We need an ultrasonic immersion C-scan gantry for labs that inspect composite parts: a water tank, two probes that scan the part in it, and a polar chart recorder for round parts. Customers want to see part and probes from the front and the sides. Between them the probes must cover 900 mm across, 800 mm along and 500 mm up and down. Each must aim from straight down to level, in any direction. Scan lines run at 250 mm/s, with 1 mm pixels. Allow 0.5 kg at each probe and a 100 kg part in the water. The chart is drawn live and should be half a metre across.

It has to fit a floor space of 2.8 by 2.0 m, moving parts included, under a 2.7 m ceiling, and weigh no more than 700 kg dry. Supply is 230 V, 50 Hz, 800 W. Probes have the 5/8-24 UNEF thread of UHF connectors, the drain must end in a G1 thread, and the customer's computer talks RS-485. The flaw detector is bought, about 350 by 380 mm and 10 kg, and the operator must read its screen standing. People work beside the machine while it runs, so they need stop buttons within reach, and nothing may drop when the power fails. The wet parts stay in tap water for weeks.

We'll build about 12 a year. It's a premium product: precision and easy service come before price, but I won't pay for tooling that 12 machines can't carry. Our own shop does general machining, sheet metal, welding and painting, and we have the usual subcontractors for castings, mouldings, extrusions, gears, grinding, heat treatment, printing, plating and circuit boards.

## Design

**From the probe's reach to the tank**

1. **Envelope.** I give the probes 984 × 900 × 560 mm together; each alone covers 819 mm across. A level probe reaches 53 mm past its pivot, so its face comes to x = 545 mm. The window screws inside the tank begin near 570 mm. That sets the inner width at 1,192 mm.

2. **What moves.** Filled to the brim, the tank holds 1.192 × 1.552 × 0.807 m = 1.5 t of water. Moving the tank would make that slosh. A bridge over a fixed tank moves only about 160 kg (estimate), so the bridge moves.

3. **Windows.** The 15 mm acrylic panes sit inside the walls, where water presses them onto their gaskets. A 70 mm mullion halves each side window. At the full bottom pressure of 6.6 kPa, one half sees about 0.29 × 0.0066 × 625²/15² = 3.3 MPa. Where the pane runs on over the mullion, the factor is about 0.5, which gives 5.7 MPa. Handbooks allow acrylic 5 to 10 MPa for lasting load, so the maker's figure in water must settle the thickness. Lugs 19 mm high stop the clamp frames, so tightening the screws squeezes the 6 mm foam to 4 mm and no further.

4. **Base.** The tank is 304 sheet on painted 60 × 80 × 3 mm steel tube. Machine, water and part come to about 2.2 t. Half of that, spread over the 1.46 m between the feet, puts about 110 MPa in one base rail, even if the welded wall carried nothing. Four feet under the tank are easier to level than six, so the recorder's extension is cantilevered. Its deck, at 445 mm, stays below the front window's sill.

5. **Work table.** Four legs stand over floor bearers. With 1,000 N spread out, each 40 mm edge fold carries 500 × 0.74/8 = 46 N m, or 43 MPa taken as a plain 4 × 40 mm bar.

**Keeping the bridge square and stiff**

6. **Beam.** An aluminium channel of 300 × 100 × 8 mm weighs 17 kg; the same section in steel would weigh 48 kg. Two loaded carriages (43 kg, estimate) crossing the 1,190 mm span bend it about 0.06 mm. They also twist it, since the tubes hang in front; how far that shifts a lowered probe has to be worked out before release, then tested; the open channel may need closing.

7. **Rails and drive.** Four open ball bushings run on supported 25 mm shafts. The rails are 1,190 mm apart but the bushings only 350 mm, so a drive on one side would tend to jam. One 20 mm cross shaft therefore turns a pinion on each side. A 0.45 N m servo, 4:1 gearhead, 5:1 belt and 22.5 mm pitch radius give 0.45 × 4 × 5/0.0225 = 400 N before losses; I rate it at 300 N. Accelerating 160 kg at 0.75 m/s² takes 120 N.

**Two carriages on one front**

8. **Guides.** Two round rods would fight each other unless exactly parallel. I use one 30 mm rod, tied to the beam along its length, and a flat track. The tube hangs 100 mm before the rod, so tube, head and payload alone, 10.6 kg, press the track roller with about 196 N. A second roller behind a keel stops tipping the other way. Both are eccentric, to set the tube plumb.

9. **Screws.** Each carriage has its own 16 mm ball screw and fixed servo. At 250 mm/s a 5 mm lead would need 3,000 rpm, but a 16 mm shaft 1,152 mm long on plain supports whirls near 1,460 rpm. A 16 mm lead needs 940 rpm. The servo's 0.45 N m gives 2π × 0.45/0.016 = 177 N before losses, rated 150 N.

**Aiming a probe with dry motors**

10. **Lift.** A 38 mm stainless tube slides in two acetal bushes with 0.1 mm play, left for swelling. Over their 162 mm that play would let the lowered probe sway about half a millimetre each way, so a 50 N spring plunger at each bush takes it up. Tube, head and payload weigh 104 N; friction brings the need to perhaps 240 N (estimate). The geared stepper gives 0.3 × 32/0.02 = 480 N before losses, rated 240 N. A spring-applied brake is to hold the tube without power.

11. **Swivel.** A 48:1 worm turns an inner tube. Its lead angle of 4.8° should hold position at rest. Travel is ±185°, so the probe's lead can simply coil in the head; a slip ring would add noise to the signal.

12. **Tilt.** A motor in the wrist would need seals under water. Instead it sits in the head and drives a 12 mm shaft and stainless mitre gears. It swivels with the inner tube, so swivelling doesn't tilt the probe. Payload at the probe face asks 0.5 × 9.81 × 0.053 = 0.26 N m and the anti-backlash spring up to 0.06 N m, against 0.5 N m rated. Travel is ±95°.

**A chart that follows the scan**

13. **Disc and pen.** Bridge and carriage lead the probe in circles over a resting part. The 610 mm disc copies the angle and the pen the radius, from 20 to 290 mm. Turning the part instead would put a bearing under water. The disc weighs 9.5 kg and needs about 5 N m to reach 20 rpm in 0.2 s; motor, reducer and belt are rated at 20 N m. Tapered roller bearings also take a hand leaning on the rim.

**Water, cables and stopping**

14. **Water.** Pump and filter sit in a bay partly open to the floor, parted from the electrics by a welded wall. A level switch keeps the pump from running dry.

15. **Cables.** Head cables hang in loops from a mast on the bridge. A cable chain for every axis would be bulkier and slower to repair. The detector rides on the bridge, its screen about 1.6 m up.

16. **Stopping.** Five buttons work a safety relay: one at each bridge end, one on the base, and one on a post at each front corner of the deck, about 1.04 m off the floor. Axes ramp down, then two contactors cut the 48 V. The lift brakes are fed through the same contactors, so they close even if a control card hangs.

**Making 12 a year**

- Tank walls, covers and trays: laser-cut, bent where needed. No press tools.
- Frame: sawn tube, welded. The rail pads are faced in one plane afterwards, since welding pulls them.
- Carriages, tube holders and worm cases: milled from solid. At 24 of each a year, casting patterns don't pay.
- Bushes, collars, head flanges and cans: turned. Pinions and worm wheels: hobbed.
- Belt and pinion guards: printed in nylon powder, which needs no mould.
- Bought: motors, drives, bearings, ball screws, belts, mitre gears, sensors, switchgear, pump, filter, valves and detector.

**Assembly and service**

1. Weld, face the pads, paint; fit feet, panes and valves.
2. Fill the tank and set the right rail straight. The left stays loose until the bridge is on.
3. Build the bridge with its drive, carriages and screws.
4. Lower in the search tubes, add the wrists, set the mitre mesh, close the cans.
5. Set the bridge on its pillow blocks and tighten the left rail as it runs over; fit electronics, lid, mast and detector.
6. Fit recorder drive, pump, deck, disc, stop posts and skirt; lay the cables.

For service, the rear panel opens the bridge and the skirt opens the base.

**Check against the brief**

- Coverage: met, 984 × 900 × 560 mm.
- Aim: met, ±185° and ±95°.
- 250 mm/s: to be tested on lines, missed on small circles. The drive is sized for 300 mm/s, or 1,125 rpm; the thread's root lowers the whirling speed. This holds for lines across the tank. For lines along the tank and for circles the bridge is rated at 250 mm/s. Its motor pulley then turns at about 530 rpm and must still give 300 N, which a stepper would hold only to 150 mm/s. The servo turns at 4 × 530 = 2,120 rpm, where its 100 W still allow 0.45 N m. Circles under 119 mm in radius stay slower, because the disc keeps to 20 rpm. The smallest, of 20 mm radius, would spin it at 0.25/0.02 = 12.5 rad/s or 119 rpm, and its open rim would pass people's hands at 3.8 m/s. These circles miss the 250 mm/s until the disc has a guard and a faster drive, or the buyer agrees to less.
- 1 mm pixels: to be tested at the probe.
- 0.5 kg per probe: met by the tilt; the lift is to be tested, since by estimate it needs its full rating; if so, its gear ratio must go up. 100 kg part: met if spread over the table, with 43 MPa in the folds against a yield of about 205 MPa. A part on small feet isn't shown, and may need ribs under the sheet.
- Chart: met, 580 mm across, with a blank centre of 40 mm.
- View from front and sides: met, but on the right only if the cable chain named below leaves the window clear. Seen straight on, the stop posts hide the outer 31 mm at each end of the front window. Its sill is 221 mm above the table, so a flat part is seen there only by looking down.
- Floor: met, about 2.53 × 1.73 m with the bridge at the rear, buttons and cable loops included. Height: met, 2.43 m.
- Dry mass: met at about 609 kg by adding up the pieces, but 13 % over my 540 kg budget.
- 230 V: met. 800 W: missed at full load, and to be tested in use. Supplies, detector and pump total 745 W of output, or 660/0.9 + 85 = 818 W drawn at a usual 90 % efficiency. The 48 V supply must be limited; the main axes and disc need about 230 W mechanically.
- Probe thread, G1 drain, RS-485: met.
- Screen height: met. Stop buttons: met at the front, also when the bridge is at the rear. Without the two on posts, the left would then have none, and the one at the right is only 365 mm off the floor, too low for someone standing. Missed beside and behind the tank, where the nearest can be 1.1 m away or more, beyond an arm's length: pull cords must be added there.
- No drop without power: not shown yet for the lifts. Each brake must hold 104 × 0.02/32 = 0.065 N m at the motor, and its torque still has to be specified. The tilts have none, so whether a level probe swings down is to be tested; if it does, they need brakes too.
- Weeks in water: to be tested, mainly bush swelling and wear. The collar low on each tube dips in when the probe is lowered, so it is stainless like the tube; anodised aluminium would save 0.1 kg on each lift but could corrode.
- Price: not costed.

Weak spots, of which the hazards stay open:
- Neither rail floats. A 10 K change makes the aluminium bridge and stainless tank differ by about 0.08 mm across the rails; the bushings' extra load has to be worked out.
- The bridge stops and the rod buffers leave 25 mm for a finger. Rod buffers of 12 mm would give 984 + 2 × 13 = 1,010 mm of coverage across, but a carriage could then crush a finger at its rod holder. A hand needs 100 mm, so guards must be added at these gaps. The moving axes still need a risk assessment.
- The drain leaves 12 mm of water, about 22 litres.
- Free cable loops can snag. The three beside the bridge, one of them at 230 V, hang where people work and must go into one cable chain along the tank; its place beside the right window has to be worked out.
- Many sheet edges are broken by hand.

To the buyer: the model that follows doesn't have the cable chain, the hand guards and the pull cords yet. They protect the people who work beside the machine. Until they are worked out, that need is missed and we can't release the machine.

design.py (build123d, millimetres) builds the pieces and their assembly, and ends with product, the parts list, where each made piece names the folder of its shop programs. Its other words: bodies: what moves as one, the first standing still; joins: how the copies of a body hold; joints: a tree, each at 0 in the pose drawn; stops: copies that meet at the end of a range; couples: gears, screws, belts and cables; followers: pushed along until they touch; springs: their two ends; cables: drawn only; order: each copy with the way it comes from, and how far; show: about six seconds of the product at work; carries: the load of its use; yearly: how many are made in a year; spec: the ratings, loads, sizes and flows of such a product; drives: what moves each axis; tools: tool points with their payload. Part 1 of 6:

FILE: design.py
"""Ultrasonic immersion C-scan gantry: windowed tank, bridge, two search tubes with swivel and tilt, and a polar chart recorder."""

import math
from collections import defaultdict
from contextlib import contextmanager
from functools import cache, partial, wraps

from build123d import *


X, Y, Z = Vector(1, 0, 0), Vector(0, 1, 0), Vector(0, 0, 1)
BOTH = (-1, 1)

# Fasteners and fits
PITCH = {3: 0.5, 4: 0.7, 5: 0.8, 6: 1.0, 8: 1.25, 20: 2.5}
CLEAR = {3: 3.4, 4: 4.5, 5: 5.5, 6: 6.6, 8: 9, 20: 22}
CAP_HEAD = {3: 5.5, 4: 7, 5: 8.5, 6: 10, 8: 13}
BUTTON_HEAD = {3: 5.7, 4: 7.6, 5: 9.5, 6: 10.5, 8: 14}
HEX_KEY = {3: 2.5, 4: 3, 5: 4, 6: 5, 8: 6}
LEAD_IN = 0.5
EDGE_BREAK = 0.3  # on cut edges that a hand meets
SPIGOT_PLAY, SLIP, BEARING_GRIP = 0.06, 0.04, 0.02
RIVET_NUT_D, RIVET_NUT_SINK, STUD_D = 7, 1, 5
EARTH_RING_T, EARTH_BARREL = 2, (9, 0, 14)
KEYS = {12: (4, 4, 20, 2.5), 14: (5, 5, 32, 3), 20: (6, 6, 32, 3.5), 30: (8, 7, 32, 4)}  # DIN 6885 A by shaft: width, height, length, depth in the shaft
SHAFT_FLAT, CROSS_PIN_D, DOWEL_DEPTH = 0.5, 2, 8
DOWEL_LEAD, DOWEL_FLOAT = 0.3, 0.5  # lead-in, and the room each way along a dowel's slot
BUTTON_HOLE, BUTTON_WALL = 22.3, 4  # IEC 60947-5-1 operators, for panels of 1 to 6

# Base and tank: x across, y from the tank's front face to the rear, z from the floor
TANK_W, TANK_L, TANK_T, FLOOR_T = 1200, 1560, 4, 3
INNER_X = TANK_W / 2 - TANK_T
SKIRT_Z, SKIRT_T, DECK_Z, DECK_T, DECK_L = 60, 2, 445, 3, 750
BASE_W, BASE_H, BASE_Z, TUBE_WALL = 60, 80, SKIRT_Z, 3
BASE_TOP, BASE_X = BASE_Z + BASE_H, INNER_X - BASE_W / 2
BASE_FRONT, BASE_REAR = 6 - DECK_L, TANK_L - TANK_T
FOOT_YS, FOOT_PLATE_T = (50, 1510), 20
RIM, RIM_Z, POST_Z, POST_VENT_Z = 50, 950, 205, 655
REAR_POST_X = 200
SIDE_WINDOW = (700, 275, 900)  # half length, sill, head
FRONT_WINDOW = (540, 458, 900)
MULLION, PANE_T, PANE_LAP = 70, 15, 20
GASKET_T, GASKET_SQUEEZED, CLAMP_T, CLAMP_LAP = 6, 4, 4, 38
LUG, LUG_LAP = (30, 12), 30
SIDE_LUGS, FRONT_LUGS = (6, 3), (5, 2)  # along and up
NIPPLES, NIPPLE_THREAD = [(-420, 200), (-255, 360), (-335, 200)], (20.955, 1.814)  # x and z of suction, return and level switch, G1/2
DRAIN, DRAIN_THREAD = (-400, 166), (33.25, 2.309)  # G1
TABLE_SIZE, TABLE_T, TABLE_Y, TABLE_H = (600, 800), 4, 710, 90
TABLE_LEG, TABLE_LEG_Y, TABLE_FOOT_D = 66, 370, 25
TABLE_LEGS = [(270 * a, TABLE_LEG_Y * b) for a in BOTH for b in BOTH]
BEARER_YS = [BASE_FRONT + BASE_W / 2, -266, TABLE_Y - TABLE_LEG_Y, TABLE_Y, TABLE_Y + TABLE_LEG_Y, BASE_REAR - BASE_W / 2]  # one under each pair of the table's legs

# Front extension
DECK_TUBE = 40
DECK_TUBE_X, DECK_TUBE_Z = INNER_X - DECK_TUBE / 2, DECK_Z - DECK_T - DECK_TUBE / 2
DECK_UNDER = DECK_TUBE_Z - DECK_TUBE / 2
DECK_POST_YS, SKIRT_SCREW_ZS = (-670, -370, -70), (220, 373)
SKIRT_LOW_SCREW = (-340, 128)  # y and z
DECK_SCREW_YS = (-662, -82)
DECK_PLUG, FILLER = (-505, -457), (-397, -80)
CORNER_PLATE, STOP_POST_L, STOP_HEAD_T = (62, 10), 540, 12
STOP_POST_AT = INNER_X - DECK_TUBE - CORNER_PLATE[0] / 2, BASE_FRONT + DECK_TUBE + CORNER_PLATE[0] / 2
PLUG_PANEL_L, BASE_PLUG_Z, FRAME_EARTH, SKIRT_EARTH = 324, 190, (-295, 250), (INNER_X, -718, 240)
BREAKER, BREAKER_AT, BREAKER_KNOB = (54, 80, 70), (-220, 310), 24
STARTER_AT, BASE_STOP_AT, RESET_AT = (-145, 310), (-290, 365), (-290, 305)
BASE_PLUGS = [(y, BASE_PLUG_Z) for y in (-300, -260, -220, -180, -140)]  # y and z of mains, computer and three leads to the bridge
PUMP_TRAY_XS, CARD_TRAY_XS, TRAY_T = (-530, -320), (-160, 545), 3
TRAY_SCREW_XS = {xs: (xs[0] + 40, xs[1] - 40) for xs in (PUMP_TRAY_XS, CARD_TRAY_XS)}
SPLASH_X, SPLASH_T, SPLASH_GROMMET = -170, 2, (-480, 280)
PUMP_AT, FILTER_AT, BASE_CARD_AT, TRAY_EARTH, WET_FOOT = (-420, -480), (-255, -620), (370, -620), (500, -470), 66
HOSE_D, HOSE_BORE, HOSE_TAIL, HOSE_LAP, NIPPLE_L = 26, 19, 19.5, 24, 36
VALVE_SOCKET, VALVE_BALL_Z, VALVE_L, FILTER_SCREW_Z = 12, 30, 86, 220
PUMP_IN, PUMP_OUT, FILTER_PORT = Vector(0, 132, 57), Vector(0, 80, 140), Vector(0, 88, 217)  # tips of the hose tails
FILTER_Z = NIPPLES[1][1] - FILTER_PORT.Z

# Rails and racks
PAD_W, PAD_T, PAD_L, PAD_X, PAD_Y = 90, 10, 1440, 585, 885
PAD_TOP = RIM_Z + PAD_T
RAIL_X, RAIL_YS, RAIL_D, RAIL_H, RAIL_FOOT = 595, (210, 1575), 25, 35, 6
RAIL_Y, RAIL_L = sum(RAIL_YS) / 2, RAIL_YS[1] - RAIL_YS[0]
RAIL_SCREWS = [(19 * a, y) for a in BOTH for y in (-630, -210, 210, 630)]
SHAFT_SCREW_YS = (-570, -190, 190, 570)
STOP_W, STOP_L, STOP_H, STOP_BUFFER_Z, STOP_SCREW_X = 50, 45, 68, 58, 15
FINGER_GAP = 25  # ISO 13854, between the stops and what runs at or over them
REAR_STOP_L, REAR_STOP_H, REAR_BUFFER_X = 30, 45, 26
STOP_YS, STOP_GRIPS = (RAIL_YS[0] - STOP_L / 2, RAIL_YS[1] + REAR_STOP_L / 2), (42, 37)
RACK_M, RACK_W, RACK_H, RACK_L, RACK_X, RACK_Y = 1.5, 15, 25, 975, 547.5, 1090
RACK_SCREW_YS = (-450, -150, 150, 450)
BRIDGE_RANGE = (-640, 260)

# Bridge: y from its front face, z from its underside
BRIDGE_Y, BRIDGE_Z, BRIDGE_L, BRIDGE_D, BRIDGE_H = 1040, 1045, 1620, 460, 430
PANEL_T, PANEL_R, PANEL_FLANGE, LID_LIP = 3, 4, 34, 22
PANEL_H = BRIDGE_H - PANEL_T
PANEL_SCREW_Y, PANEL_SCREW_ZS = 23, (40, 210, 380)
END_T = 10
END_X = BRIDGE_L / 2 - PANEL_T - END_T / 2
END_SCREW_YS = (70, 390)
LID_FLANGE_XS = (-60, 420)
SLOT_L, SLOT_Z = 1140, (100, 155)
NAMEPLATE, NAMEPLATE_T, NAMEPLATE_AT = (275, 102), 1, (-557, 329)
BEAM_L, BEAM_W, BEAM_H, BEAM_T = 1590, 300, 100, 8
TRUCK_T, TRUCK_SCREWS, PAN_SCREWS = 15, [(760, 35), (760, 270)], [(700, 330), (700, 430)]
PILLOW_W, PILLOW_L, PILLOW_H, PILLOW_YS = 70, 65, 35, (-132.5, 217.5)
PILLOW_SCREWS = [(27 * a, 16 * b) for a in BOTH for b in BOTH]
LIMIT_SCREW_ZS = (-5, 20)
BUSHING_D = 40
CROSS_Y, CROSS_D, PINION_TEETH = 244, 20, 30
CROSS_Z = PAD_TOP + RACK_H - RACK_M + RACK_M * PINION_TEETH / 2 - BRIDGE_Z
HANGER_X, HANGER_T, HANGER_W, HANGER_SCREW_Y, SHIM_T, PINION_L, CROSS_GAP = 515, 20, 80, 30, 1, 41, 6
HANGER_XS = {-1: (170, HANGER_X), 1: (HANGER_X,)}  # on the left half and on the right
BRACKET_X, BRACKET_T, BRACKET_SCREW_Y, BRIDGE_BELT_X = -68, 12, 20, -100
BRIDGE_PULLEYS, BRIDGE_BELT_SPAN, BRIDGE_MOTOR_SHAFT = (60, 12), 103, 9.525
BELT_W, PULLEY_W, PULLEY_SCREW_Z, PULLEY_KEY_Z = 25, 30, 20, 5
GUARD_X, GUARD_W, GUARD_R, GUARD_T = -94, 54, 50.5, 2.5
GUARD_SCREWS = [(39 * a, 30 * b) for b in BOTH for a in BOTH]
HOOD_L, HOOD_W, HOOD_SCREWS = 44, 64, [(22, 41 * a) for a in BOTH]  # from the hanger's face
ROD_D, ROD_Y, ROD_Z, ROD_HOLDER_X, ROD_HOLDER_D, ROD_HOLDER_L = 30, -40, 72, 612, 60, 65
ROD_BUSHING_D, ROD_SUPPORT_L, ROD_SUPPORT_H, ROD_SCREW_XS = 45, 1104, 12, (-480, -240, 0, 240, 480)
TRACK_L, TRACK_H, TRACK_T, TRACK_Z, TRACK_SCREW_XS = 1050, 30, 6, 27, (-480, -160, 160, 480)
KEEL, KEEL_Y = 15, 19.5
SCREW_YS, SCREW_Z, SCREW_LEAD, SCREW_HALF = (60, 148), 127, 16, 576
BULKHEAD_X, BULKHEAD_T, BULKHEAD_W, BULKHEAD_SCREW_Y, BELL_L = 590, 20, 180, 60, 55
BULKHEAD_DOWEL_Y, BELL_NIP = 78, 0.5
BULKHEAD_Y, SERVO_X = sum(SCREW_YS) / 2, BULKHEAD_X + BELL_NIP + BELL_L
SHELF_Z, SHELF_L, SHELF_YS = 195, 1200, (12, 300)
CARD_ATS = [(-370, 70), (-130, 70), (110, 70)]  # left tube, right tube, gantry
SWITCHGEAR = {  # x, y, width, depth, height
    "48 V": (310, 120, 115, 170, 64), "24 V": (420, 120, 70, 100, 36), "mains": (545, 215, 54, 80, 70),
    "contactor 1": (480, 215, 45, 70, 80), "contactor 2": (425, 215, 45, 70, 80), "relay": (330, 252, 45, 70, 80), "fuses": (190, 255, 110, 60, 50),
}
BRAKE_POLES = (-19, 19)  # the contactors' outer poles, for the left and the right lift
HOME_X, SHELF_GROMMET, SHELF_EARTH, LIMIT_LEAD_HOLE = 484, (-10, 258), (585, 275), (-700, 80)
END_PLUGS, STOP_BUTTON, END_EARTH = [(56, 355), (56, 310), (56, 265)], (230, 300), (290, 355)  # y and z
MAST_AT, MAST_D, MAST_WALL, MAST_L, MAST_CABLE_R, LID_GROMMET = (-190, 396), 32, 2, 847, 25, (-140, 325)
TOP_BAR_W, TOP_BAR_T, TOP_BAR_Y = 70, 15, 390
TOP_BAR_SCREWS = [(TOP_BAR_Y + 25 * a, PANEL_H - TOP_BAR_T / 2) for a in BOTH]  # y and z
MAST_FLANGE, MAST_CAP, MAST_SOCKET = 8, 10, 44
MAST_TOP = MAST_FLANGE + MAST_L + MAST_CAP
MAST_SCREWS = [(22 * a, 22 * b) for a in BOTH for b in BOTH]
STAND_AT, STAND_H, STAND_T = (-495, 232), 40, 3
STAND_POSTS = [(145 * a, 184 * b) for a in BOTH for b in BOTH]
DETECTOR, DETECTOR_X, DETECTOR_TURN, DETECTOR_SCREW_X = (350, 380, 175), -33, -44, 90

# Carriages: from the rod's axis
CARRIAGE_XS, CARRIAGE_REACH = {"left": -230, "right": 487}, 492
CARRIAGE_W, CARRIAGE_YS, CARRIAGE_ZS = 130, (-60, 30), (-30, 78)
BUSHING_SCREW_X = 53
BUMPER_L, BUMPER_AT = 35, (-15, 51)
ARM_T, ARM_H, ARM_SCREW_Z, NUT_D = 25, 44, 11, 28
ARM_Z, HOME_Z = SCREW_Z - ROD_Z, SCREW_Z + ARM_H / 2 + 3
ARM_DOWELS, HOLDER_DOWELS = [(7.5 * a, 17 * a) for a in BOTH], [(33 * a, 49.5) for a in BOTH]  # x and z
NUT_SCREWS = [(13.4 * a, 13.4 * b) for a in BOTH for b in BOTH]
SHOE_W, SHOE_H, SHOE_SCREWS = 84, 90, [(-28, -45), (28, -45)]
ROLLER_D, ROLLER_PLAY, ROLLER_GRIP, ECCENTRIC_D, ECCENTRICITY = 19, 0.02, 11, 11, 0.5
ROLLERS = {"front": (-TRACK_T - ROLLER_D / 2 - ROLLER_PLAY - ROD_Y, -59), "back": (KEEL_Y + (KEEL + ROLLER_D) / 2 + ROLLER_PLAY - ROD_Y, -86)}  # y and z
SWITCH_BLOCK, SWITCH_POST_X, SWITCH_TURN, SWITCH_SCREWS = (42, 50, 88), -10, 20, [(-8, -16), (-8, 16)]
LIFT_SENSOR, CABLE_POST_AT, CABLE_POST_L, CABLE_EYE = (13, 67), (54, -20), 408, 396
SWITCH_PLACE = Pos(-CABLE_POST_AT[0], CABLE_POST_AT[1], CARRIAGE_ZS[1]) * Rot(0, 0, SWITCH_TURN) * Pos(-SWITCH_POST_X, 0, 0)  # its sensor aims at the tube's axis
LIFT_HOME = (0, -71, -38)  # face of the lift's home sensor
LONG_GRIP = 68  # under the heads of the M6 x 80 screws
TUBE_Y, HOLDER_Z, HOLDER_W, HOLDER_D, HOLDER_H = -100, -17, 84, 80, 150
HOLDER_SCREWS = [(33 * a, z) for a in BOTH for z in (31, 68)]
GUIDE_D, GUIDE_L, GUIDE_FLANGE = 66, 22, 6
GUIDE_SCREWS = [(-HOLDER_W / 2, 0, z) for z in (GUIDE_L / 2, HOLDER_H - GUIDE_L / 2)]
GUIDE_PLAY, GUIDE_SWELL, PLUNGER_THREAD = 0.1, 0.15, (12, 1.75)  # seat and keyway leave room for acetal that is warm and wet
LIFT_TEETH, LIFT_PILOT = 40, 46
LIFT_SCREWS = [(39 * math.cos(a), 39 * math.sin(a)) for a in map(math.radians, (0, 110, -110))]

# Search tubes: z from the underside of the head
HEAD_ZS = {"left": 1496, "right": 1778}
TUBE_D, TUBE_BORE, TUBE_ZS, FOOT_SEAT_D, FOOT_SEAT_L = 38, 30.1, (-948, 26), 30.4, 26
FOOT_FLANGE = 5  # the gap under it takes up the sawn lengths of both tubes
COLLAR_DS, COLLAR_TS, COLLAR_ZS = (52, 66), (20, 12), (-858, -116)  # lower and upper
LIFT_RACK_W, LIFT_RACK_H, LIFT_RACK_L, LIFT_RACK_Z, RACK_SEAT = 12, 9.5, 707, -478, 18.6
GUIDE_KEYWAY = (LIFT_RACK_W + GUIDE_SWELL, RACK_SEAT + LIFT_RACK_H + 0.5)
LIFT_RACK_SCREWS, LIFT_RACK_GRIP = [gap * math.pi for gap in (-108, -36, 36, 108)], 2.7
LIFT_AXIS = (RACK_SEAT + LIFT_RACK_H - 1 + LIFT_TEETH / 2, 103)
CAN_D, CAN_BORE, CAN_ZS, CAN_SCREW_Z, CAN_SCREW_ANGLES = 118, 112, (130, 236), 135, (60, 180, 300)
NECK_D, NECK_L = 60, 22
CASE_W, CASE_D, CASE_ZS, CASE_BORE = 104, 66, (34, 87), 52
CASE_SCREWS = [(44 * a, 14 * b) for a in BOTH for b in BOTH]
HEAD_SWITCH_AT, HEAD_SWITCH_SCREW_X = (-26, 52), 10
WORM_X, WORM_Z, WORM_D, WHEEL_TEETH, WHEEL_W, WHEEL_SCREW_Z = 30, 60.5, 12, 48, 10, 46
WORM_HALF, WORM_NECK = 9, 9  # half the thread's length, and the diameter that its ends are coned down to
WORM_SCREW_Y, MAGNET_D, MAGNET_T, MAGNET_Z, MAGNET_DEPTH = -23, 10, 5, 49, 3
CUP_Z, GLAND_Z, GLAND_ANGLE, COAX_X, COAX_POST_L, LEAD_HOLE = 95, 105, 110, -38, 66, (22, -41)
SWIVEL_D, SWIVEL_BORE, SWIVEL_TOP, MOUNT_ZS, MOUNT_SCREW_Z, LEAD_OUT_Z = 25, 21.4, 113, (99, 141), 106, 127
SWIVEL_SHANK = SWIVEL_D - SLIP  # it slips through bearings and wheel
SWIVEL_REACH, STOP_TAB_W, DRIVING_PIN_R, DRIVING_PIN_SUNK, STANDING_PIN_R = 185, 6, 23, 6.5, 33
RING_SWING = SWIVEL_REACH - 180 + math.degrees(math.asin((STOP_TAB_W + 4) / 2 / DRIVING_PIN_R))
STANDING_PIN_ANGLE = RING_SWING + math.degrees(math.asin((STOP_TAB_W + 4) / 2 / STANDING_PIN_R))
PIVOT_Z, PROBE_REACH, PROBE_SEAT, PROBE_SOCKET, PIN_D = -1003, 53, -36, 8, 6
SEAL_FLOOR, SEAL_GAP, CONTACT_D, CONTACT_L, PROBE_LEAD_Z = -26, 1.2, 10, 4, -19.5  # the O-ring's cord of 1.5 is squeezed by a fifth
TILT_SHAFT_D, TILT_SHAFT_ZS, STUB_ZS, STUB_PIN_Z = 12, (27, 1140.5), (8.5, 41), 34  # from the pivot
TILT_SCREW_Z = TILT_SHAFT_ZS[1] - 5
TILT_REACH, TILT_STOP_R = 95, 9.5
SPRING_WIRE, SPRING_R, SPRING_TURNS, SPRING_PITCH, SPRING_WOUND = 0.8, 5.5, 14, 0.82, 320  # wound up by so many degrees with the probe down
SPRING_XS, SPRING_LEGS, SPRING_PIN_Z = (-5.9 - SPRING_TURNS * SPRING_PITCH, -5.9), (14, -16.5), 10
YOKE_W, YOKE_D, YOKE_GAP, YOKE_TOP, YOKE_SOCKET, YOKE_CABLE_Z, YOKE_TIP = 48, 36, 19, 48.5, 14, 30.5, 11
MITRE_TEETH, MITRE_BACK, MITRE_PIN_Z = 20, 18, 15
JOURNAL_D = PIN_D - SLIP  # runs free in a flanged bush that is pressed in, wet and warm
STUB_ROUNDS = [(PIN_D, STUB_ZS[0], MITRE_BACK), (JOURNAL_D, MITRE_BACK, TILT_SHAFT_ZS[0]), (PIN_D, TILT_SHAFT_ZS[0], STUB_ZS[1])]  # diameter, from, to
PIVOT_ROUNDS = [(JOURNAL_D, -YOKE_W / 2 - 1, -MITRE_BACK), (PIN_D, -MITRE_BACK, MITRE_BACK), (JOURNAL_D, MITRE_BACK, YOKE_W / 2 + 6)]
PIVOT_PIN_XS = (0, YOKE_W / 2 + 2.05)  # cross pins of the probe holder and behind the thrust washer
SWIVEL_FLATS = [(-X, PIVOT_Z + YOKE_TOP - 6), (Y, WHEEL_SCREW_Z), (Y, MOUNT_SCREW_Z)]  # for yoke, wheel and tilt mount
PROBE_THREAD = (15.875, 25.4 / 24)  # 5/8-24 UNEF of the UHF connector

# Polar recorder: x and y from the disc's centre
DISC_AT, DISC_D, DISC_T, DISC_Z = (-50, -395), 610, 12, 453
DECK_BAR_YS = (BASE_FRONT + DECK_TUBE / 2, DISC_AT[1] - 110, DISC_AT[1] + 110, -DECK_TUBE / 2)
DISC_SHAFT_D, PLATE_T, HOUSING_ZS, DOWEL_R, FLAG_R = 40, 8, (332, 412), 45, 299
HOUSING_SCREWS = [(39 * a, 39 * b) for a in BOTH for b in BOTH]
DISC_SEAL_D, DISC_SEAL_T, GREASE_RING_T, DISC_SHOULDER, HUB_SCREW_Z, HUB_SCREW_SINK, DECK_HOLE = 48, 8, 0.5, 10, -21, 3, 130
DISC_PULLEYS, DISC_BELT_SPAN, DISC_BELT_Z = (72, 18), 213, 293
REDUCER_SCREWS = [(23 * a, 23 * b) for a in BOTH for b in BOTH]
ENCODER_Z, TETHER_X = 274, -80
INDEX_R, INDEX_ANGLE, INDEX_Z = 340, 188, 25
BAR, BAR_Y, PEN_SCREW_Y, BAR_Z, BAR_XS = 12, -14, 14, 78, (-400, 345)  # z from the deck
PEN_CASE_L, PEN_CASE_YS, PEN_CASE_H = 35, (-30, 39), 103
PEN_CASE_WALL, PEN_COVER_T, PEN_TEETH, PEN_GEAR_W = 8, 2, 36, 6
PEN_CASE_SCREWS, PEN_COVER_SCREWS, PEN_BRACKET_SCREWS = [(-17, -20), (-17, 0)], [(-22, 30), (-22, 94)], [(5, -28), (5, 12)]
PEN_X, PEN_RANGE, SLIDER_L, SLIDER_SQUARE, PEN_NUT_D = 110, (-90, 180), 36, BAR + 0.15, 14.08
PEN_STOP_XS = [PEN_X + end + a * (SLIDER_L + CAP_HEAD[3]) / 2 for a, end in zip(BOTH, PEN_RANGE)]
SOLENOID_D, PEN_LIFT, PEN_LEAD_AT = 11, 3, (350, 48)

# Motor faces: pilots and hole squares of NEMA 34 and NEMA 17, on round motors with through holes in their flanges
BIG_FLANGE, BIG_PILOT, BIG_HOLES = 86, 73, [(34.8 * a, 34.8 * b) for a in BOTH for b in BOTH]
SMALL_FLANGE, SMALL_PILOT, SMALL_HOLES = 42, 22, [(15.5 * a, 15.5 * b) for a in BOTH for b in BOTH]

# Drive card, and the row of drives behind it
CARD, CARD_T, STANDOFF_L = (200, 90), 1.6, 12
CARD_HOLES = [(x, 39 * b) for x in (-94, -32, 32, 94) for b in BOTH]
DRIVE, DRIVE_ATS = (63, 70, 30), [(x, 102) for x in (-68, 0, 68)]
CARD_PLUGS = {
    **{f"drive {n}": (x, 37) for n, (x, _) in enumerate(DRIVE_ATS, 1)},
    "sense 1": (-74, -37), "sense 2": (-52, -37), "sense 3": (-13, -37), "encoder": (11, -37), "brake": (50, -37), "bus": (73, -37), "supply": (88, 12),
}

# Materials and finishes
STEEL, SHEET_STEEL, C45, SHAFT_STEEL = "mild steel S235", "steel DC01", "steel C45", "hardened shaft steel"
STAINLESS, TEMPERED_STEEL, BRONZE, ACETAL = "stainless steel 304", "alloy steel 42CrMo4", "phosphor bronze", "acetal (POM)"
FOAM = "foam"  # closed-cell EPDM
ALU, SHEET_ALU, PROFILE_ALU = "aluminium 6061-T6", "aluminium 5052-H32", "aluminium 6063-T6"
BLUE, PALE, DARK, SMOKED = "#66a9c4 paint", "#ccd1ca paint", "#17181c paint", "#8a6c66 clear plastic"
BLACK, BRIGHT, BLACKENED = "black anodised", "aluminium", "blackened steel"


# ---------------------------------------------------------------- Features

PIECES, MAKERS, features = {}, {}, []


def piece(name, facts):
    """Enters a piece in the parts list. Its solid keeps its material, finish and hole table for the workshop."""

    def enter(build):
        @cache
        @wraps(build)
        def make():
            features.clear()
            part = build()
            part.features, part.facts, part.label = list(features), facts, name
            return part

        PIECES[name], MAKERS[name], make.name = facts, make, name
        return make

    return enter


def made(name, material, finish=None, **more):
    return piece(name, {"folder": name.lower().replace(" ", "_"), "material": material, "finish": finish or material, **more})


def bought(name, sold_as, finish=None, grams=None, **more):
    return piece(name, {key: value for key, value in {"bought": sold_as, "finish": finish, "grams": grams, **more}.items() if value})


def thread(d, start, end, pitch=None, male=False):
    return {"male": male, "d": d, "pitch": pitch or PITCH[d], "from": list(start), "to": list(end)}


def facing(at, way):
    """The place at a point whose z axis runs along way."""
    return Location(Plane(at, X if abs(way.X) < 1e-6 else Y if abs(way.X) > 0.999 else way.cross(Z), way))


def radial(degrees):
    return X.rotate(Axis.Z, degrees)


def level(points, z, x0=0, y0=0):
    return [(x0 + x, y0 + y, z) for x, y in points]


def span(size, middle=0):
    return middle - size / 2, middle + size / 2


def block(xs, ys, zs, mode=Mode.ADD):
    with Locations((sum(xs) / 2, sum(ys) / 2, sum(zs) / 2)):
        Box(xs[1] - xs[0], ys[1] - ys[0], zs[1] - zs[0], mode=mode)


def boss(d, at, way, length, mode=Mode.ADD):
    with Locations(facing(at, way)):
        Cylinder(d / 2, length, align=(Align.CENTER, Align.CENTER, Align.MIN), mode=mode)


def half_face(points):
    return Face(Wire.make_polygon([(r, 0, z) for r, z in points]))


def holes(wall, points, way, **facts):
    """Cuts a hole whose wall is given as (radius, depth) at each point, and enters it in the hole table."""
    cutter = Solid.revolve(half_face([(0, 0), *wall, *([(0, wall[-1][1])] if wall[-1][0] else [])]), 360, Axis.Z)
    with Locations(*[facing(at, way) for at in points]):
        add(cutter, mode=Mode.SUBTRACT)
    features.extend({"at": Vector(at), "way": way, **facts} for at in points)


def drill(d, points, way, depth, counterbore=None):
    """A through hole; counterbore is (diameter, depth)."""
    wide, deep = counterbore or (d, 0)
    step = [(wide / 2, 0), (wide / 2, deep)] if counterbore else []
    holes([*step, (d / 2, deep), (d / 2, depth)], points, way, kind="drill", d=d, depth=depth, counterbore=counterbore)


def rivet_holes(points, way, depth):
    """Countersunk holes for flush rivet nuts."""
    r = RIVET_NUT_D / 2
    holes([(r + RIVET_NUT_SINK, 0), (r, RIVET_NUT_SINK), (r, depth)], points, way, kind="sunk", d=RIVET_NUT_D, depth=depth, lead=RIVET_NUT_SINK)


def tap(d, points, way, depth, through=False, pitch=None):
    """A tapped hole; a blind one is drilled three pitches deeper."""
    pitch = pitch or PITCH[d]
    core, drilled = (d - pitch) / 2, depth + 3 * pitch
    rest = [] if through else [(core, depth), (core, drilled), (0, drilled + 0.6 * core)]
    holes([(d / 2, 0), (d / 2, depth), *rest], points, way, kind="tap", d=d, depth=depth, pitch=pitch, through=through)


def seat(d, points, way, depth, through=False, lead=LEAD_IN):
    """A reamed or bored hole, H7, with a lead-in."""
    mouth = [(d / 2 + lead, 0)] if lead else []
    holes([*mouth, (d / 2, lead), (d / 2, depth)], points, way, kind="seat", d=d, depth=depth, through=through, lead=lead)


def recess(d, points, way, depth, through=False):
    """A round pocket that fits nothing."""
    holes([(d / 2, 0), (d / 2, depth)], points, way, kind="recess", d=d, depth=depth, through=through)


def dowel_holes(d, points, way, depth):
    """Blind reamed holes with a lead-in; the drill goes 0.5 deeper."""
    core, lead = d / 2 - 0.1, DOWEL_LEAD
    wall = [(d / 2 + lead, 0), (d / 2, lead), (d / 2, depth), (core, depth), (core, depth + 0.5), (0, depth + 0.5 + 0.6 * core)]
    holes(wall, points, way, kind="dowel", d=d, depth=depth, through=False, lead=lead)


def hole_and_slot(d, points, way, depth, through=False):
    """For a pair of dowels. The first locates in a reamed hole; the second clocks in a slot of its width that points at the first."""
    first, second = map(Vector, points)
    if through:
        seat(d, [first], way, depth, through, DOWEL_LEAD)
    else:
        dowel_holes(d, [first], way, depth)
    plane = Plane(second, second - first, way)
    for width, deep, taper in ((d, depth, 0), (d + 2 * DOWEL_LEAD, DOWEL_LEAD, 45)):
        with BuildSketch(plane) as slot:
            SlotCenterToCenter(2 * DOWEL_FLOAT, width)
        extrude(slot.sketch, deep, taper=taper, mode=Mode.SUBTRACT)
    features.append({"at": second, "way": way, "kind": "slot", "d": d, "depth": depth, "through": through, "lead": DOWEL_LEAD, "float": tuple(plane.x_dir * DOWEL_FLOAT)})


def break_edges(sheet, t):
    """Chamfers the outline and the openings of a sheet on both faces, round holes apart."""
    beside, across = defaultdict(list), sheet.part.bounding_box().diagonal
    for face in sheet.faces():
        for edge in face.edges():
            hole, corner = edge.is_closed and edge.length < across, abs(edge.length - t) < 0.01
            if not hole and not corner:
                beside[edge].append(face.normal_at(edge @ 0.5))
    features.append({"kind": "edges", "as_cut": sheet.part, "width": EDGE_BREAK})
    chamfer([edge for edge, normals in beside.items() if abs(normals[0].dot(normals[-1])) < 0.01], EDGE_BREAK)


def cross_hole(at, way, across):
    """For a spring pin through a shaft or hub, whose axis passes through the point."""
    drill(CROSS_PIN_D, [at - way * across / 2], way, across)


def key_outline(shaft, z):
    width, _, length, depth = KEYS[shaft]
    with BuildSketch(Plane.YZ.offset(shaft / 2 - depth)) as outline:
        with Locations((0, z)):
            SlotOverall(length, width, rotation=90)
    return outline.sketch


def keyseat(shaft, z):
    """On the +x side of a shaft along z."""
    width, height, length, depth = KEYS[shaft]
    extrude(key_outline(shaft, z), height, mode=Mode.SUBTRACT)
    features.append({"at": Vector(shaft / 2, 0, z), "way": -X, "kind": "keyseat", "d": width, "depth": depth, "length": length, "through": False})


def screw_flat(at, way, length=7):
    """For a set screw's point, on a shaft along z."""
    with Locations(facing(at, way)):
        Box(12, length, 2 * SHAFT_FLAT, mode=Mode.SUBTRACT)
    features.append({"at": at, "way": -way, "kind": "flat", "d": length, "depth": SHAFT_FLAT, "through": False})


def keyway_size(shaft):
    """Width of a hub's keyway, and how far it reaches from the axis."""
    width, height, _, depth = KEYS[shaft]
    return width, shaft / 2 + height - depth + 0.3


def screw_side(bore):
    """A hub's set screw stands square to its key, or on the flat of a shaft that is too thin for one."""
    return Y if bore in KEYS else X


def fix_hub(bore, hub, zs, screw, screw_z):
    if bore in KEYS:
        width, reach = keyway_size(bore)
        block((0, reach), span(width), zs, Mode.SUBTRACT)
    tap(screw, [screw_side(bore) * hub / 2 + Z * screw_z], -screw_side(bore), (hub - bore) / 2 + 1, through=True)


def steps(start, outside, inside=(), edge=LEAD_IN, cones=()):
    """Half section of a round piece. Each step is (diameter, the z at which it ends); outer corners are chamfered by edge, or as in cones: (z, width)."""

    def wall(rows):
        ends = [start, *(z for _, z in rows)]
        return [(d / 2, z) for (d, _), pair in zip(rows, zip(ends, ends[1:])) for z in pair]

    corners = [Vector(p) for p in wall(outside) + wall(inside or [(0, outside[-1][1])])[::-1]]
    points = []
    for before, corner, after in zip(corners[-1:] + corners, corners, corners[1:] + corners[:1]):
        a, b = corner - before, after - corner
        cut = min(edge, 0.3 * a.length, 0.3 * b.length) if corner.X and a.cross(b).Z > 0 and min(a.length, b.length) > 0.1 else 0
        cut = dict(cones).get(corner.Y, cut) if cut else 0
        points += [corner - a.normalized() * cut, corner + b.normalized() * cut] if cut else [corner]
    features.append({"kind": "section", "points": [(p.X, p.Y) for p in points]})
    return half_face(features[-1]["points"])


def ring(d, bore, start, end, edge=0):
    return steps(start, [(d, end)], [(bore, end)], edge)


def box_tube(plane, w, h):
    with BuildSketch(plane) as tube:
        RectangleRounded(w, h, 2 * TUBE_WALL)
        RectangleRounded(w - 2 * TUBE_WALL, h - 2 * TUBE_WALL, TUBE_WALL, mode=Mode.SUBTRACT)
    return tube.sketch


def folded(plane, corners, t, r):
    """Section of a sheet with square bends. The corners follow its outside, anticlockwise."""
    outer = [Vector(c) for c in corners]
    inward = [Z.cross(b - a).normalized() * t for a, b in zip(outer, outer[1:])]
    inner = [p + before + after for p, before, after in zip(outer, [Vector(), *inward], [*inward, Vector()])]
    with BuildSketch(plane) as sheet:
        Polygon(*[(p.X, p.Y) for p in outer + inner[::-1]], align=None)
        for bends, radius in ((outer[1:-1], r + t), (inner[1:-1], r)):
            fillet([v for v in sheet.vertices() if any((Vector(v) - p).length < 1e-6 for p in bends)], radius)
    return sheet.sketch


def flank(module, teeth, backlash):
    """Radius and half angle of an involute tooth at its root, lowest point of contact, pitch circle and tip."""
    pitch_r = module * teeth / 2
    base_r = pitch_r * math.cos(math.radians(20))

    def involute(r):
        angle = math.acos(min(base_r / r, 1))
        return math.tan(angle) - angle

    half = (math.pi * module / 2 - backlash) / (2 * pitch_r) + involute(pitch_r)
    return [(r, half - involute(r)) for r in (pitch_r - 1.25 * module, pitch_r - 0.75 * module, pitch_r, pitch_r + module)]


def toothed_rim(module, teeth, backlash=0.1):
    """The rim of a spur gear, a tooth on +x."""
    features.append({"kind": "teeth", "module": module, "teeth": teeth, "backlash": backlash})
    rows, edges = flank(module, teeth, backlash), []

    def side(k, sign):
        return [radial(360 * k / teeth + sign * math.degrees(half)) * r for r, half in rows]

    for k in range(teeth):
        up, down = side(k, -1), side(k, 1)
        edges += [Edge.make_line(*up[:2]), Edge.make_three_point_arc(*up[1:]), Edge.make_line(up[3], down[3])]
        edges += [Edge.make_three_point_arc(*down[:0:-1]), Edge.make_line(down[1], down[0]), Edge.make_line(down[0], side(k + 1, -1)[0])]
    return Face(Wire(edges), [Wire.make_circle(module * (teeth / 2 - 2.5))])


def rack_face(module, length, height):
    """Side of a rack along y that stands on z = 0, with a gap in the middle and half a tooth at each end."""
    pitch, slope, floor = math.pi * module, math.tan(math.radians(20)), height - 2.25 * module
    root, tip, count = pitch / 4 - 1.25 * module * slope, pitch / 4 + module * slope, int(length / 2 / pitch)
    teeth = [(0, k * pitch + y, z) for k in range(-count, count + 1) for y, z in ((-tip, height), (-root, floor), (root, floor), (tip, height))]
    ends = [(0, length / 2, height), (0, length / 2, 0), (0, -length / 2, 0), (0, -length / 2, height)]
    return Face(Wire.make_polygon(teeth + ends))


# ---------------------------------------------------------------- Base and tank


@made("Base rail", STEEL, DARK)
def make_base_rail():
    with BuildPart() as rail:
        extrude(box_tube(Plane.XZ.offset(-BASE_REAR), BASE_W, BASE_H), BASE_REAR - BASE_FRONT)
        drill(CLEAR[20], [(0, y, -BASE_H / 2) for y in FOOT_YS], Z, TUBE_WALL)
        for a in BOTH:
            rivet_holes([(a * BASE_W / 2, SKIRT_LOW_SCREW[0], SKIRT_LOW_SCREW[1] - BASE_Z - BASE_H / 2)], X * -a, TUBE_WALL)
    return rail.part


@made("Floor bearer", STEEL, DARK)
def make_floor_bearer():
    with BuildPart() as bearer:
        extrude(box_tube(Plane.YZ, BASE_W, BASE_H), INNER_X - BASE_W, both=True)
        rivet_holes([(x, 0, BASE_H / 2) for pair in TRAY_SCREW_XS.values() for x in pair], -Z, TUBE_WALL)
        drill(4, [(0, 0, -BASE_H / 2)], Z, TUBE_WALL)  # weld vent
    return bearer.part


@made("Foot plate", STEEL, DARK)
def make_foot_plate():
    with BuildPart() as plate:
        block(span(50), span(80), (-FOOT_PLATE_T, 0))
        tap(20, [(0, 0, 0)], -Z, FOOT_PLATE_T, through=True)
    return plate.part


@made("Tank floor", STAINLESS)
def make_tank_floor():
    with BuildPart() as floor:
        block(span(2 * INNER_X), span(TANK_L - 2 * TANK_T), (0, FLOOR_T))
    return floor.part


def opening(window, lap=0, mullion=0):
    """A window seen from inside the tank, lap larger all round."""
    half, sill, head = window
    with BuildSketch() as light:
        with Locations((0, (sill + head) / 2)):
            Rectangle(2 * (half + lap), head - sill + 2 * lap)
            if mullion:
                Rectangle(mullion, head - sill, mode=Mode.SUBTRACT)
        fillet(light.vertices(), 5)
    return light.sketch


def lug_places(window, counts):
    """Evenly spaced along each side of a pane."""
    (half, sill, head), (along, up) = window, counts
    rows = [Pos(half * ((2 * k + 1) / along - 1), v) for k in range(along) for v in (sill - LUG_LAP, head + LUG_LAP)]
    return rows + [Pos(a * (half + LUG_LAP), sill + (head - sill) * (k + 0.5) / up) * Rot(0, 0, 90) for k in range(up) for a in BOTH]


@made("Window lug", STAINLESS)
def make_window_lug():  # sets the gasket's squeeze, and leaves the pane room to swell
    height = GASKET_SQUEEZED + PANE_T
    with BuildPart() as lug:
        block(span(LUG[0]), span(LUG[1]), (0, height))
        tap(6, [(0, 0, height)], -Z, 10)
    return lug.part


@made("Side wall", STAINLESS, BLUE)
def make_side_wall():
    with BuildPart() as wall:
        block(span(TANK_L), (SKIRT_Z, RIM_Z), (0, TANK_T))
        extrude(opening(SIDE_WINDOW, mullion=MULLION), TANK_T, mode=Mode.SUBTRACT)
        break_edges(wall, TANK_T)
    return wall.part


@made("Front wall", STAINLESS, BLUE)
def make_front_wall():
    with BuildPart() as wall:
        block(span(2 * INNER_X), (BASE_TOP, RIM_Z), (0, TANK_T))
        extrude(opening(FRONT_WINDOW), TANK_T, mode=Mode.SUBTRACT)
        drill(22.2, [(-x, z, 0) for x, z in NIPPLES], Z, TANK_T)
        break_edges(wall, TANK_T)
    return wall.part


@made("Rear wall", STAINLESS)
def make_rear_wall():
    with BuildPart() as wall:
        block(span(2 * INNER_X), (SKIRT_Z, RIM_Z), (0, TANK_T))
        drill(32.2, [(*DRAIN, 0)], Z, TANK_T)
        break_edges(wall, TANK_T)
    return wall.part


def rim_tube(length):
    """Lies along x, outside the wall at y = RIM / 2, with both ends mitred."""
    with BuildPart() as tube:
        extrude(box_tube(Plane.YZ, RIM, RIM), length / 2 + RIM, both=True)
        with BuildSketch():
            Trapezoid(length + 2 * RIM, RIM, 45)
        extrude(amount=RIM, both=True, mode=Mode.INTERSECT)
        drill(4, [(0, 0, -RIM / 2)], Z, TUBE_WALL)  # weld vent
    return tube.part


@made("Rim side", STAINLESS, BLUE)
def make_rim_side():
    return rim_tube(TANK_L)


@made("Rim end", STAINLESS, BLUE)
def make_rim_end():
    return rim_tube(TANK_W)


@made("Middle post", STAINLESS, BLUE)
def make_middle_post():
    with BuildPart() as post:
        extrude(box_tube(Plane.XY, RIM, RIM), RIM_Z - RIM - POST_Z)
        chamfer(post.edges().group_by(Axis.Z)[0], EDGE_BREAK)
        drill(16, [(0, -RIM / 2, POST_VENT_Z - POST_Z)], Y, TUBE_WALL)
    return post.part


@made("Hose nipple", STAINLESS, threads=[thread(NIPPLE_THREAD[0], (0, 0, NIPPLE_L), (0, 0, NIPPLE_L - VALVE_SOCKET), NIPPLE_THREAD[1], male=True)])
def make_hose_nipple():  # G1/2, for a tank valve or the level switch
    with BuildPart() as nipple:
        revolve(steps(-TANK_T, [(22, 0), (28, 4), (18.2, NIPPLE_L - VALVE_SOCKET), (NIPPLE_THREAD[0], NIPPLE_L)], [(13, NIPPLE_L)]))
    return nipple.part


@made("Drain nipple", STAINLESS, threads=[thread(DRAIN_THREAD[0], (0, 0, 40), (0, 0, 24), DRAIN_THREAD[1], male=True)])
def make_drain_nipple():  # G1
    with BuildPart() as nipple:
        revolve(steps(-TANK_T, [(32, 0), (38, 4), (29.5, 24), (DRAIN_THREAD[0], 40)], [(22, 40)]))
    return nipple.part


def pane(window):
    with BuildPart() as sheet:
        extrude(opening(window, PANE_LAP), PANE_T)
    return sheet.part


def gasket(window, mullion=0):
    with BuildPart() as seal:
        extrude(opening(window, PANE_LAP - 4), GASKET_T)
        extrude(opening(window, mullion=mullion), GASKET_T, mode=Mode.SUBTRACT)
    return seal.part


def clamp_frame(window, counts):
    with BuildPart() as frame:
        extrude(opening(window, CLAMP_LAP), CLAMP_T)
        extrude(opening(window), CLAMP_T, mode=Mode.SUBTRACT)
        drill(7, [at.position for at in lug_places(window, counts)], Z, CLAMP_T)
        break_edges(frame, CLAMP_T)
    return frame.part


@made("Side pane", "acrylic", SMOKED)
def make_side_pane():
    return pane(SIDE_WINDOW)


@made("Front pane", "acrylic", SMOKED)
def make_front_pane():
    return pane(FRONT_WINDOW)


@made("Side gasket", FOAM, "black rubber")
def make_side_gasket():
    return gasket(SIDE_WINDOW, MULLION)


@made("Front gasket", FOAM, "black rubber")
def make_front_gasket():
    return gasket(FRONT_WINDOW)


@made("Side clamp frame", STAINLESS)
def make_side_clamp_frame():
    return clamp_frame(SIDE_WINDOW, SIDE_LUGS)


@made("Front clamp frame", STAINLESS)
def make_front_clamp_frame():
    return clamp_frame(FRONT_WINDOW, FRONT_LUGS)


@made("Work table", STAINLESS)
def make_work_table():  # carries the workpiece under water
    w, length = TABLE_SIZE
    with BuildPart() as table:
        extrude(folded(Plane.XZ, [(w / 2, -36), (w / 2, TABLE_T), (-w / 2, TABLE_T), (-w / 2, -36)], TABLE_T, 6), length / 2, both=True)
        drill(CLEAR[8], level(TABLE_LEGS, TABLE_T), -Z, TABLE_T)
        with GridLocations(100, 100, 5, 7):
            Hole(6)
    return table.part


@made("Table leg", STAINLESS)
def make_table_leg():
    with BuildPart() as leg:
        boss(30, (0, 0, 0), -Z, TABLE_LEG)
        tap(8, [(0, 0, 0)], -Z, 15)
        tap(8, [(0, 0, -TABLE_LEG)], Z, 22)
    return leg.part


@made("Table locator", STAINLESS)
def make_table_locator():  # welded to the floor round a foot of the table
    with BuildPart() as locator:
        boss(44, (0, 0, 0), Z, 6)
        drill(TABLE_FOOT_D + 0.5, [(0, 0, 0)], Z, 6)
    return locator.part


# ---------------------------------------------------------------- Front extension


@made("Deck post", STEEL, DARK)
def make_deck_post():
    with BuildPart() as post:
        extrude(box_tube(Plane.XY, DECK_TUBE, DECK_TUBE), DECK_UNDER - BASE_TOP)
        rivet_holes([(DECK_TUBE / 2, 0, z - BASE_TOP) for z in SKIRT_SCREW_ZS], -X, TUBE_WALL)
    return post.part


@made("Deck rail", STEEL, DARK)
def make_deck_rail():
    with BuildPart() as rail:
        extrude(box_tube(Plane.XZ, DECK_TUBE, DECK_TUBE), -BASE_FRONT)
        rivet_holes([(0, y, DECK_TUBE / 2) for y in DECK_SCREW_YS], -Z, TUBE_WALL)
    return rail.part


@made("Deck bar", STEEL, DARK)
def make_deck_bar():
    with BuildPart() as bar:
        extrude(box_tube(Plane.YZ, DECK_TUBE, DECK_TUBE), INNER_X - DECK_TUBE, both=True)
        drill(4, [(INNER_X - 100, 0, -DECK_TUBE / 2)], Z, TUBE_WALL)  # weld vent
    return bar.part


@made("Corner plate", STEEL, DARK)
def make_corner_plate():  # in each front corner of the deck frame; a stop post is screwed to it through the deck
    w, t = CORNER_PLATE
    with BuildPart() as plate:
        block(span(w), span(w), (-t, 0))
        tap(5, level(MAST_SCREWS, 0), -Z, t, through=True)
        drill(12, [(0, 0, 0)], -Z, t)
    return plate.part


@made("Stop post", STAINLESS)
def make_stop_post():  # stands in a mast foot
    with BuildPart() as post:
        revolve(ring(MAST_D, MAST_D - 2 * MAST_WALL, 0, STOP_POST_L))
    return post.part


@made("Stop head", ALU, "#e2b62c paint")
def make_stop_head():  # tapped for the button, since a nut wouldn't pass the socket
    with BuildPart() as head:
        revolve(steps(-25, [(44, STOP_HEAD_T)], [(MAST_D + 0.2, 0), (0, STOP_HEAD_T)], 1))
        tap(22, [(0, 0, STOP_HEAD_T)], -Z, STOP_HEAD_T, through=True, pitch=1)
        tap(6, [(0, 22, -14)], -Y, 7, through=True)
    return head.part


def skirt_screws(a):
    """On one side; on the right the skirt ends at the plug panel."""
    return [SKIRT_LOW_SCREW, *((y, z) for y in DECK_POST_YS if a < 0 or y < -PLUG_PANEL_L for z in SKIRT_SCREW_ZS)]


@made("Skirt", SHEET_STEEL, BLUE)
def make_skirt():
    x = INNER_X + SKIRT_T
    with BuildPart() as skirt:
        extrude(folded(Plane.XY.offset(SKIRT_Z), [(-x, 0), (-x, -DECK_L), (x, -DECK_L), (x, -PLUG_PANEL_L - 1)], SKIRT_T, 3), DECK_Z - DECK_T - SKIRT_Z)
        for a in BOTH:
            drill(6.5, [(a * x, y, z) for y, z in skirt_screws(a)], X * -a, SKIRT_T)
        drill(STUD_D, [SKIRT_EARTH], X, SKIRT_T)
        break_edges(skirt, SKIRT_T)
    return skirt.part


def unit_screws(depth):
    """Where a supply or a piece of switchgear is tapped, along its depth."""
    return span(depth - 24)


@made("Plug panel", STEEL, BLUE)
def make_plug_panel():  # keeps inlet, switches and sockets on the frame when the skirt is off
    with BuildPart() as panel:
        block((0, SKIRT_T), (-PLUG_PANEL_L, -1), (SKIRT_Z, DECK_Z - DECK_T))
        drill(16.3, [(0, *at) for at in BASE_PLUGS], X, SKIRT_T)
        drill(BUTTON_HOLE, [(0, *BASE_STOP_AT), (0, *RESET_AT)], X, SKIRT_T)
        for y, z in (BREAKER_AT, STARTER_AT):
            drill(BREAKER_KNOB + 1, [(0, y, z)], X, SKIRT_T)
            drill(CLEAR[4], [(0, y, z + up) for up in unit_screws(BREAKER[1])], X, SKIRT_T)
        drill(STUD_D, [(0, *FRAME_EARTH)], X, SKIRT_T)
        break_edges(panel, SKIRT_T)
    return panel.part


def recorder_screws():
    """Where gear case, bar bracket and index holder are screwed to the deck, from the disc's centre."""
    index = [radial(INDEX_ANGLE) * INDEX_R + radial(INDEX_ANGLE + 90) * 11 * a for a in BOTH]
    return [*((BAR_XS[0] + x, y) for x, y in PEN_CASE_SCREWS), *((BAR_XS[1] + x, y) for x, y in PEN_BRACKET_SCREWS), *((p.X, p.Y) for p in index)]


@made("Deck", SHEET_ALU, PALE)
def make_deck():
    with BuildPart() as deck:
        block(span(2 * (INNER_X + SKIRT_T)), (-DECK_L, -1), (-DECK_T, 0))
        fillet(deck.edges().filter_by(Axis.Z), 5)
        drill(6, [(a * DECK_TUBE_X, y, 0) for a in BOTH for y in DECK_SCREW_YS], -Z, DECK_T)
        drill(CLEAR[4], level(recorder_screws(), 0, *DISC_AT), -Z, DECK_T)
        for d, at in ((DECK_HOLE, DISC_AT), (45, FILLER), (16.3, DECK_PLUG)):
            drill(d, [(*at, 0)], -Z, DECK_T)
        drill(6, level([PEN_LEAD_AT], 0, *DISC_AT), -Z, DECK_T)
        for a in BOTH:
            post = (a * STOP_POST_AT[0], STOP_POST_AT[1])
            drill(CLEAR[5], level(MAST_SCREWS, 0, *post), -Z, DECK_T)
            drill(6, [(*post, 0)], -Z, DECK_T)
        break_edges(deck, DECK_T)
    return deck.part


def pump_screws():
    return [(PUMP_AT[0] + a * WET_FOOT, PUMP_AT[1]) for a in BOTH]


def filter_screws(x):
    return [(x, FILTER_AT[1] + a * WET_FOOT, FILTER_Z + FILTER_SCREW_Z) for a in BOTH]


def tray_screws(xs):
    return [(x, y) for x in TRAY_SCREW_XS[xs] for y in BEARER_YS[:2]]


def drive_screws(count):
    """From the middle of the card that the drives belong to."""
    return [(x, y + along) for x, y in DRIVE_ATS[:count] for along in unit_screws(DRIVE[1])]

@made("Pump tray", SHEET_ALU, BRIGHT)
def make_pump_tray():  # the rest of the wet bay is open to the floor
    with BuildPart() as tray:
        block(PUMP_TRAY_XS, (BASE_FRONT, BEARER_YS[1] + BASE_W / 2), (0, TRAY_T))
        fillet(tray.edges().filter_by(Axis.Z), 5)
        drill(6, level(tray_screws(PUMP_TRAY_XS) + pump_screws(), 0), Z, TRAY_T)
        break_edges(tray, TRAY_T)
    return tray.part


@made("Card tray", SHEET_ALU, BRIGHT)
def make_card_tray():  # floor of the dry bay, and heat sink of the recorder's drives
    with BuildPart() as tray:
        block(CARD_TRAY_XS, (BASE_FRONT, -6), (0, TRAY_T))
        fillet(tray.edges().filter_by(Axis.Z), 5)
        drill(6, level(tray_screws(CARD_TRAY_XS), 0), Z, TRAY_T)
        drill(4.2, level(CARD_HOLES, 0, *BASE_CARD_AT), Z, TRAY_T)
        drill(CLEAR[4], level(drive_screws(2), 0, *BASE_CARD_AT), Z, TRAY_T)
        drill(STUD_D, [(*TRAY_EARTH, 0)], Z, TRAY_T)
        break_edges(tray, TRAY_T)
    return tray.part


@made("Splash wall", STEEL, DARK)
def make_splash_wall():  # parts pump, filter and hoses from the electrics
    xs, top = (SPLASH_X, SPLASH_X + SPLASH_T), DECK_Z - DECK_T - 1
    with BuildPart() as wall:
        block(xs, (BASE_FRONT, 0), (BASE_TOP, top))
        for y in DECK_BAR_YS:
            block(xs, span(DECK_TUBE + 1, y), (DECK_UNDER, top), Mode.SUBTRACT)
        drill(40, [(SPLASH_X, *SPLASH_GROMMET)], X, SPLASH_T)
        drill(6, filter_screws(SPLASH_X), X, SPLASH_T)
        break_edges(wall, SPLASH_T)
    return wall.part


# ---------------------------------------------------------------- Rails and bridge drive


def rail_pad(side):
    """Its top is faced after welding, for rail and rack in one cut."""
    fixings = [(x, RAIL_Y + y) for x, y in RAIL_SCREWS] + [(a * STOP_SCREW_X, y) for a in BOTH for y in STOP_YS]
    with BuildPart() as pad:
        Box(PAD_W, PAD_L, PAD_T)
        tap(6, level(fixings, PAD_T / 2, side * (RAIL_X - PAD_X), -PAD_Y), -Z, PAD_T, through=True)
        drill(7, [(side * (RACK_X - PAD_X), RACK_Y - PAD_Y + y, PAD_T / 2) for y in RACK_SCREW_YS], -Z, PAD_T)
    return pad.part


@made("Left rail pad", STAINLESS, BLUE)
def make_left_rail_pad():
    return rail_pad(-1)


@made("Rail pad", STAINLESS, BLUE)
def make_rail_pad():
    return rail_pad(1)


@made("Trip dog", STAINLESS, BLUE)
def make_trip_dog():
    with BuildPart() as dog:
        block(span(8), span(30), (0, 16))
    return dog.part


def support_outline():
    """The rail's shaft lies in a vee of 140 degrees."""
    vee = RAIL_H - RAIL_D / 2 / math.cos(math.radians(20))
    half = [(25, 0), (25, RAIL_FOOT), (11, RAIL_FOOT), (6, 17), (6, vee + 6 * math.tan(math.radians(20)))]
    return [*half, (0, vee), *((-x, z) for x, z in half[::-1])]


@made("Rail support", PROFILE_ALU, BLACK)
def make_rail_support():
    with BuildPart() as support:
        with BuildSketch(Plane.XZ):
            Polygon(*support_outline(), align=None)
        extrude(amount=RAIL_L / 2, both=True)
        drill(CLEAR[6], level(RAIL_SCREWS, 0), Z, RAIL_FOOT)
        drill(CLEAR[6], [(0, y, 0) for y in SHAFT_SCREW_YS], Z, 24, counterbore=(11, 7))
    return support.part


@made("Rail shaft", SHAFT_STEEL, BLACKENED)
def make_rail_shaft():
    with BuildPart() as shaft:
        boss(RAIL_D, (0, -RAIL_L / 2, 0), Y, RAIL_L)
        tap(6, [(0, y, -RAIL_D / 2) for y in SHAFT_SCREW_YS], Z, 12)
    return shaft.part


@made("Bridge rack", C45, BLACKENED)
def make_bridge_rack():
    with BuildPart() as rack:
        extrude(Pos(-RACK_W / 2, 0, 0) * rack_face(RACK_M, RACK_L, RACK_H), RACK_W, X, clean=False)
        tap(6, [(0, y, 0) for y in RACK_SCREW_YS], Z, 12)
    return rack.part


@made("End stop", ALU, BLACK)
def make_end_stop():
    with BuildPart() as stop:
        block(span(STOP_W), span(STOP_L), (0, STOP_H))
        drill(CLEAR[6], [(a * STOP_SCREW_X, 0, STOP_H) for a in BOTH], -Z, STOP_H, counterbore=(11, STOP_H - STOP_GRIPS[0]))
        tap(6, [(0, STOP_L / 2, STOP_BUFFER_Z)], -Y, 12)
    return stop.part


@made("Rear stop", ALU, BLACK)
def make_rear_stop():  # the truck passes over it with a finger's gap
    with BuildPart() as stop:
        block((-STOP_W / 2, PILLOW_W / 2), span(REAR_STOP_L), (0, REAR_STOP_H))
        drill(CLEAR[6], [(a * STOP_SCREW_X, 0, REAR_STOP_H) for a in BOTH], -Z, REAR_STOP_H, counterbore=(11, REAR_STOP_H - STOP_GRIPS[1]))
        tap(6, [(REAR_BUFFER_X, REAR_STOP_L / 2, RAIL_H)], -Y, REAR_STOP_L, through=True)
    return stop.part


@made("Pillow block", ALU, BLACK)
def make_pillow_block():
    with BuildPart() as pillow:
        block(span(PILLOW_W), span(PILLOW_L), (-17, PILLOW_H))
        seat(BUSHING_D, [(0, -PILLOW_L / 2, 0)], Y, PILLOW_L, through=True)
        block(span(26), span(PILLOW_L), (-17, -12), Mode.SUBTRACT)
        tap(6, level(PILLOW_SCREWS, PILLOW_H), -Z, 14)
        dowel_holes(6 - BEARING_GRIP, [(0, 0, PILLOW_H)], -Z, DOWEL_DEPTH)
        tap(6, [(PILLOW_W / 2, 0, 0)], -X, 16, through=True)
        tap(4, [(-PILLOW_W / 2, 0, z) for z in LIMIT_SCREW_ZS], X, 8)
    return pillow.part


def truck_holes():
    """Clearance holes that beam and truck share: for the rear pillow block, and for the bulkhead."""
    return [(RAIL_X + x, PILLOW_YS[1] + y) for x, y in PILLOW_SCREWS], [(BULKHEAD_X - BULKHEAD_T / 2, BULKHEAD_Y + a * BULKHEAD_SCREW_Y) for a in BOTH]


def bulkhead_dowels():
    """They go through truck and beam."""
    return [(BULKHEAD_X - BULKHEAD_T / 2, BULKHEAD_Y + a * BULKHEAD_DOWEL_Y) for a in BOTH]
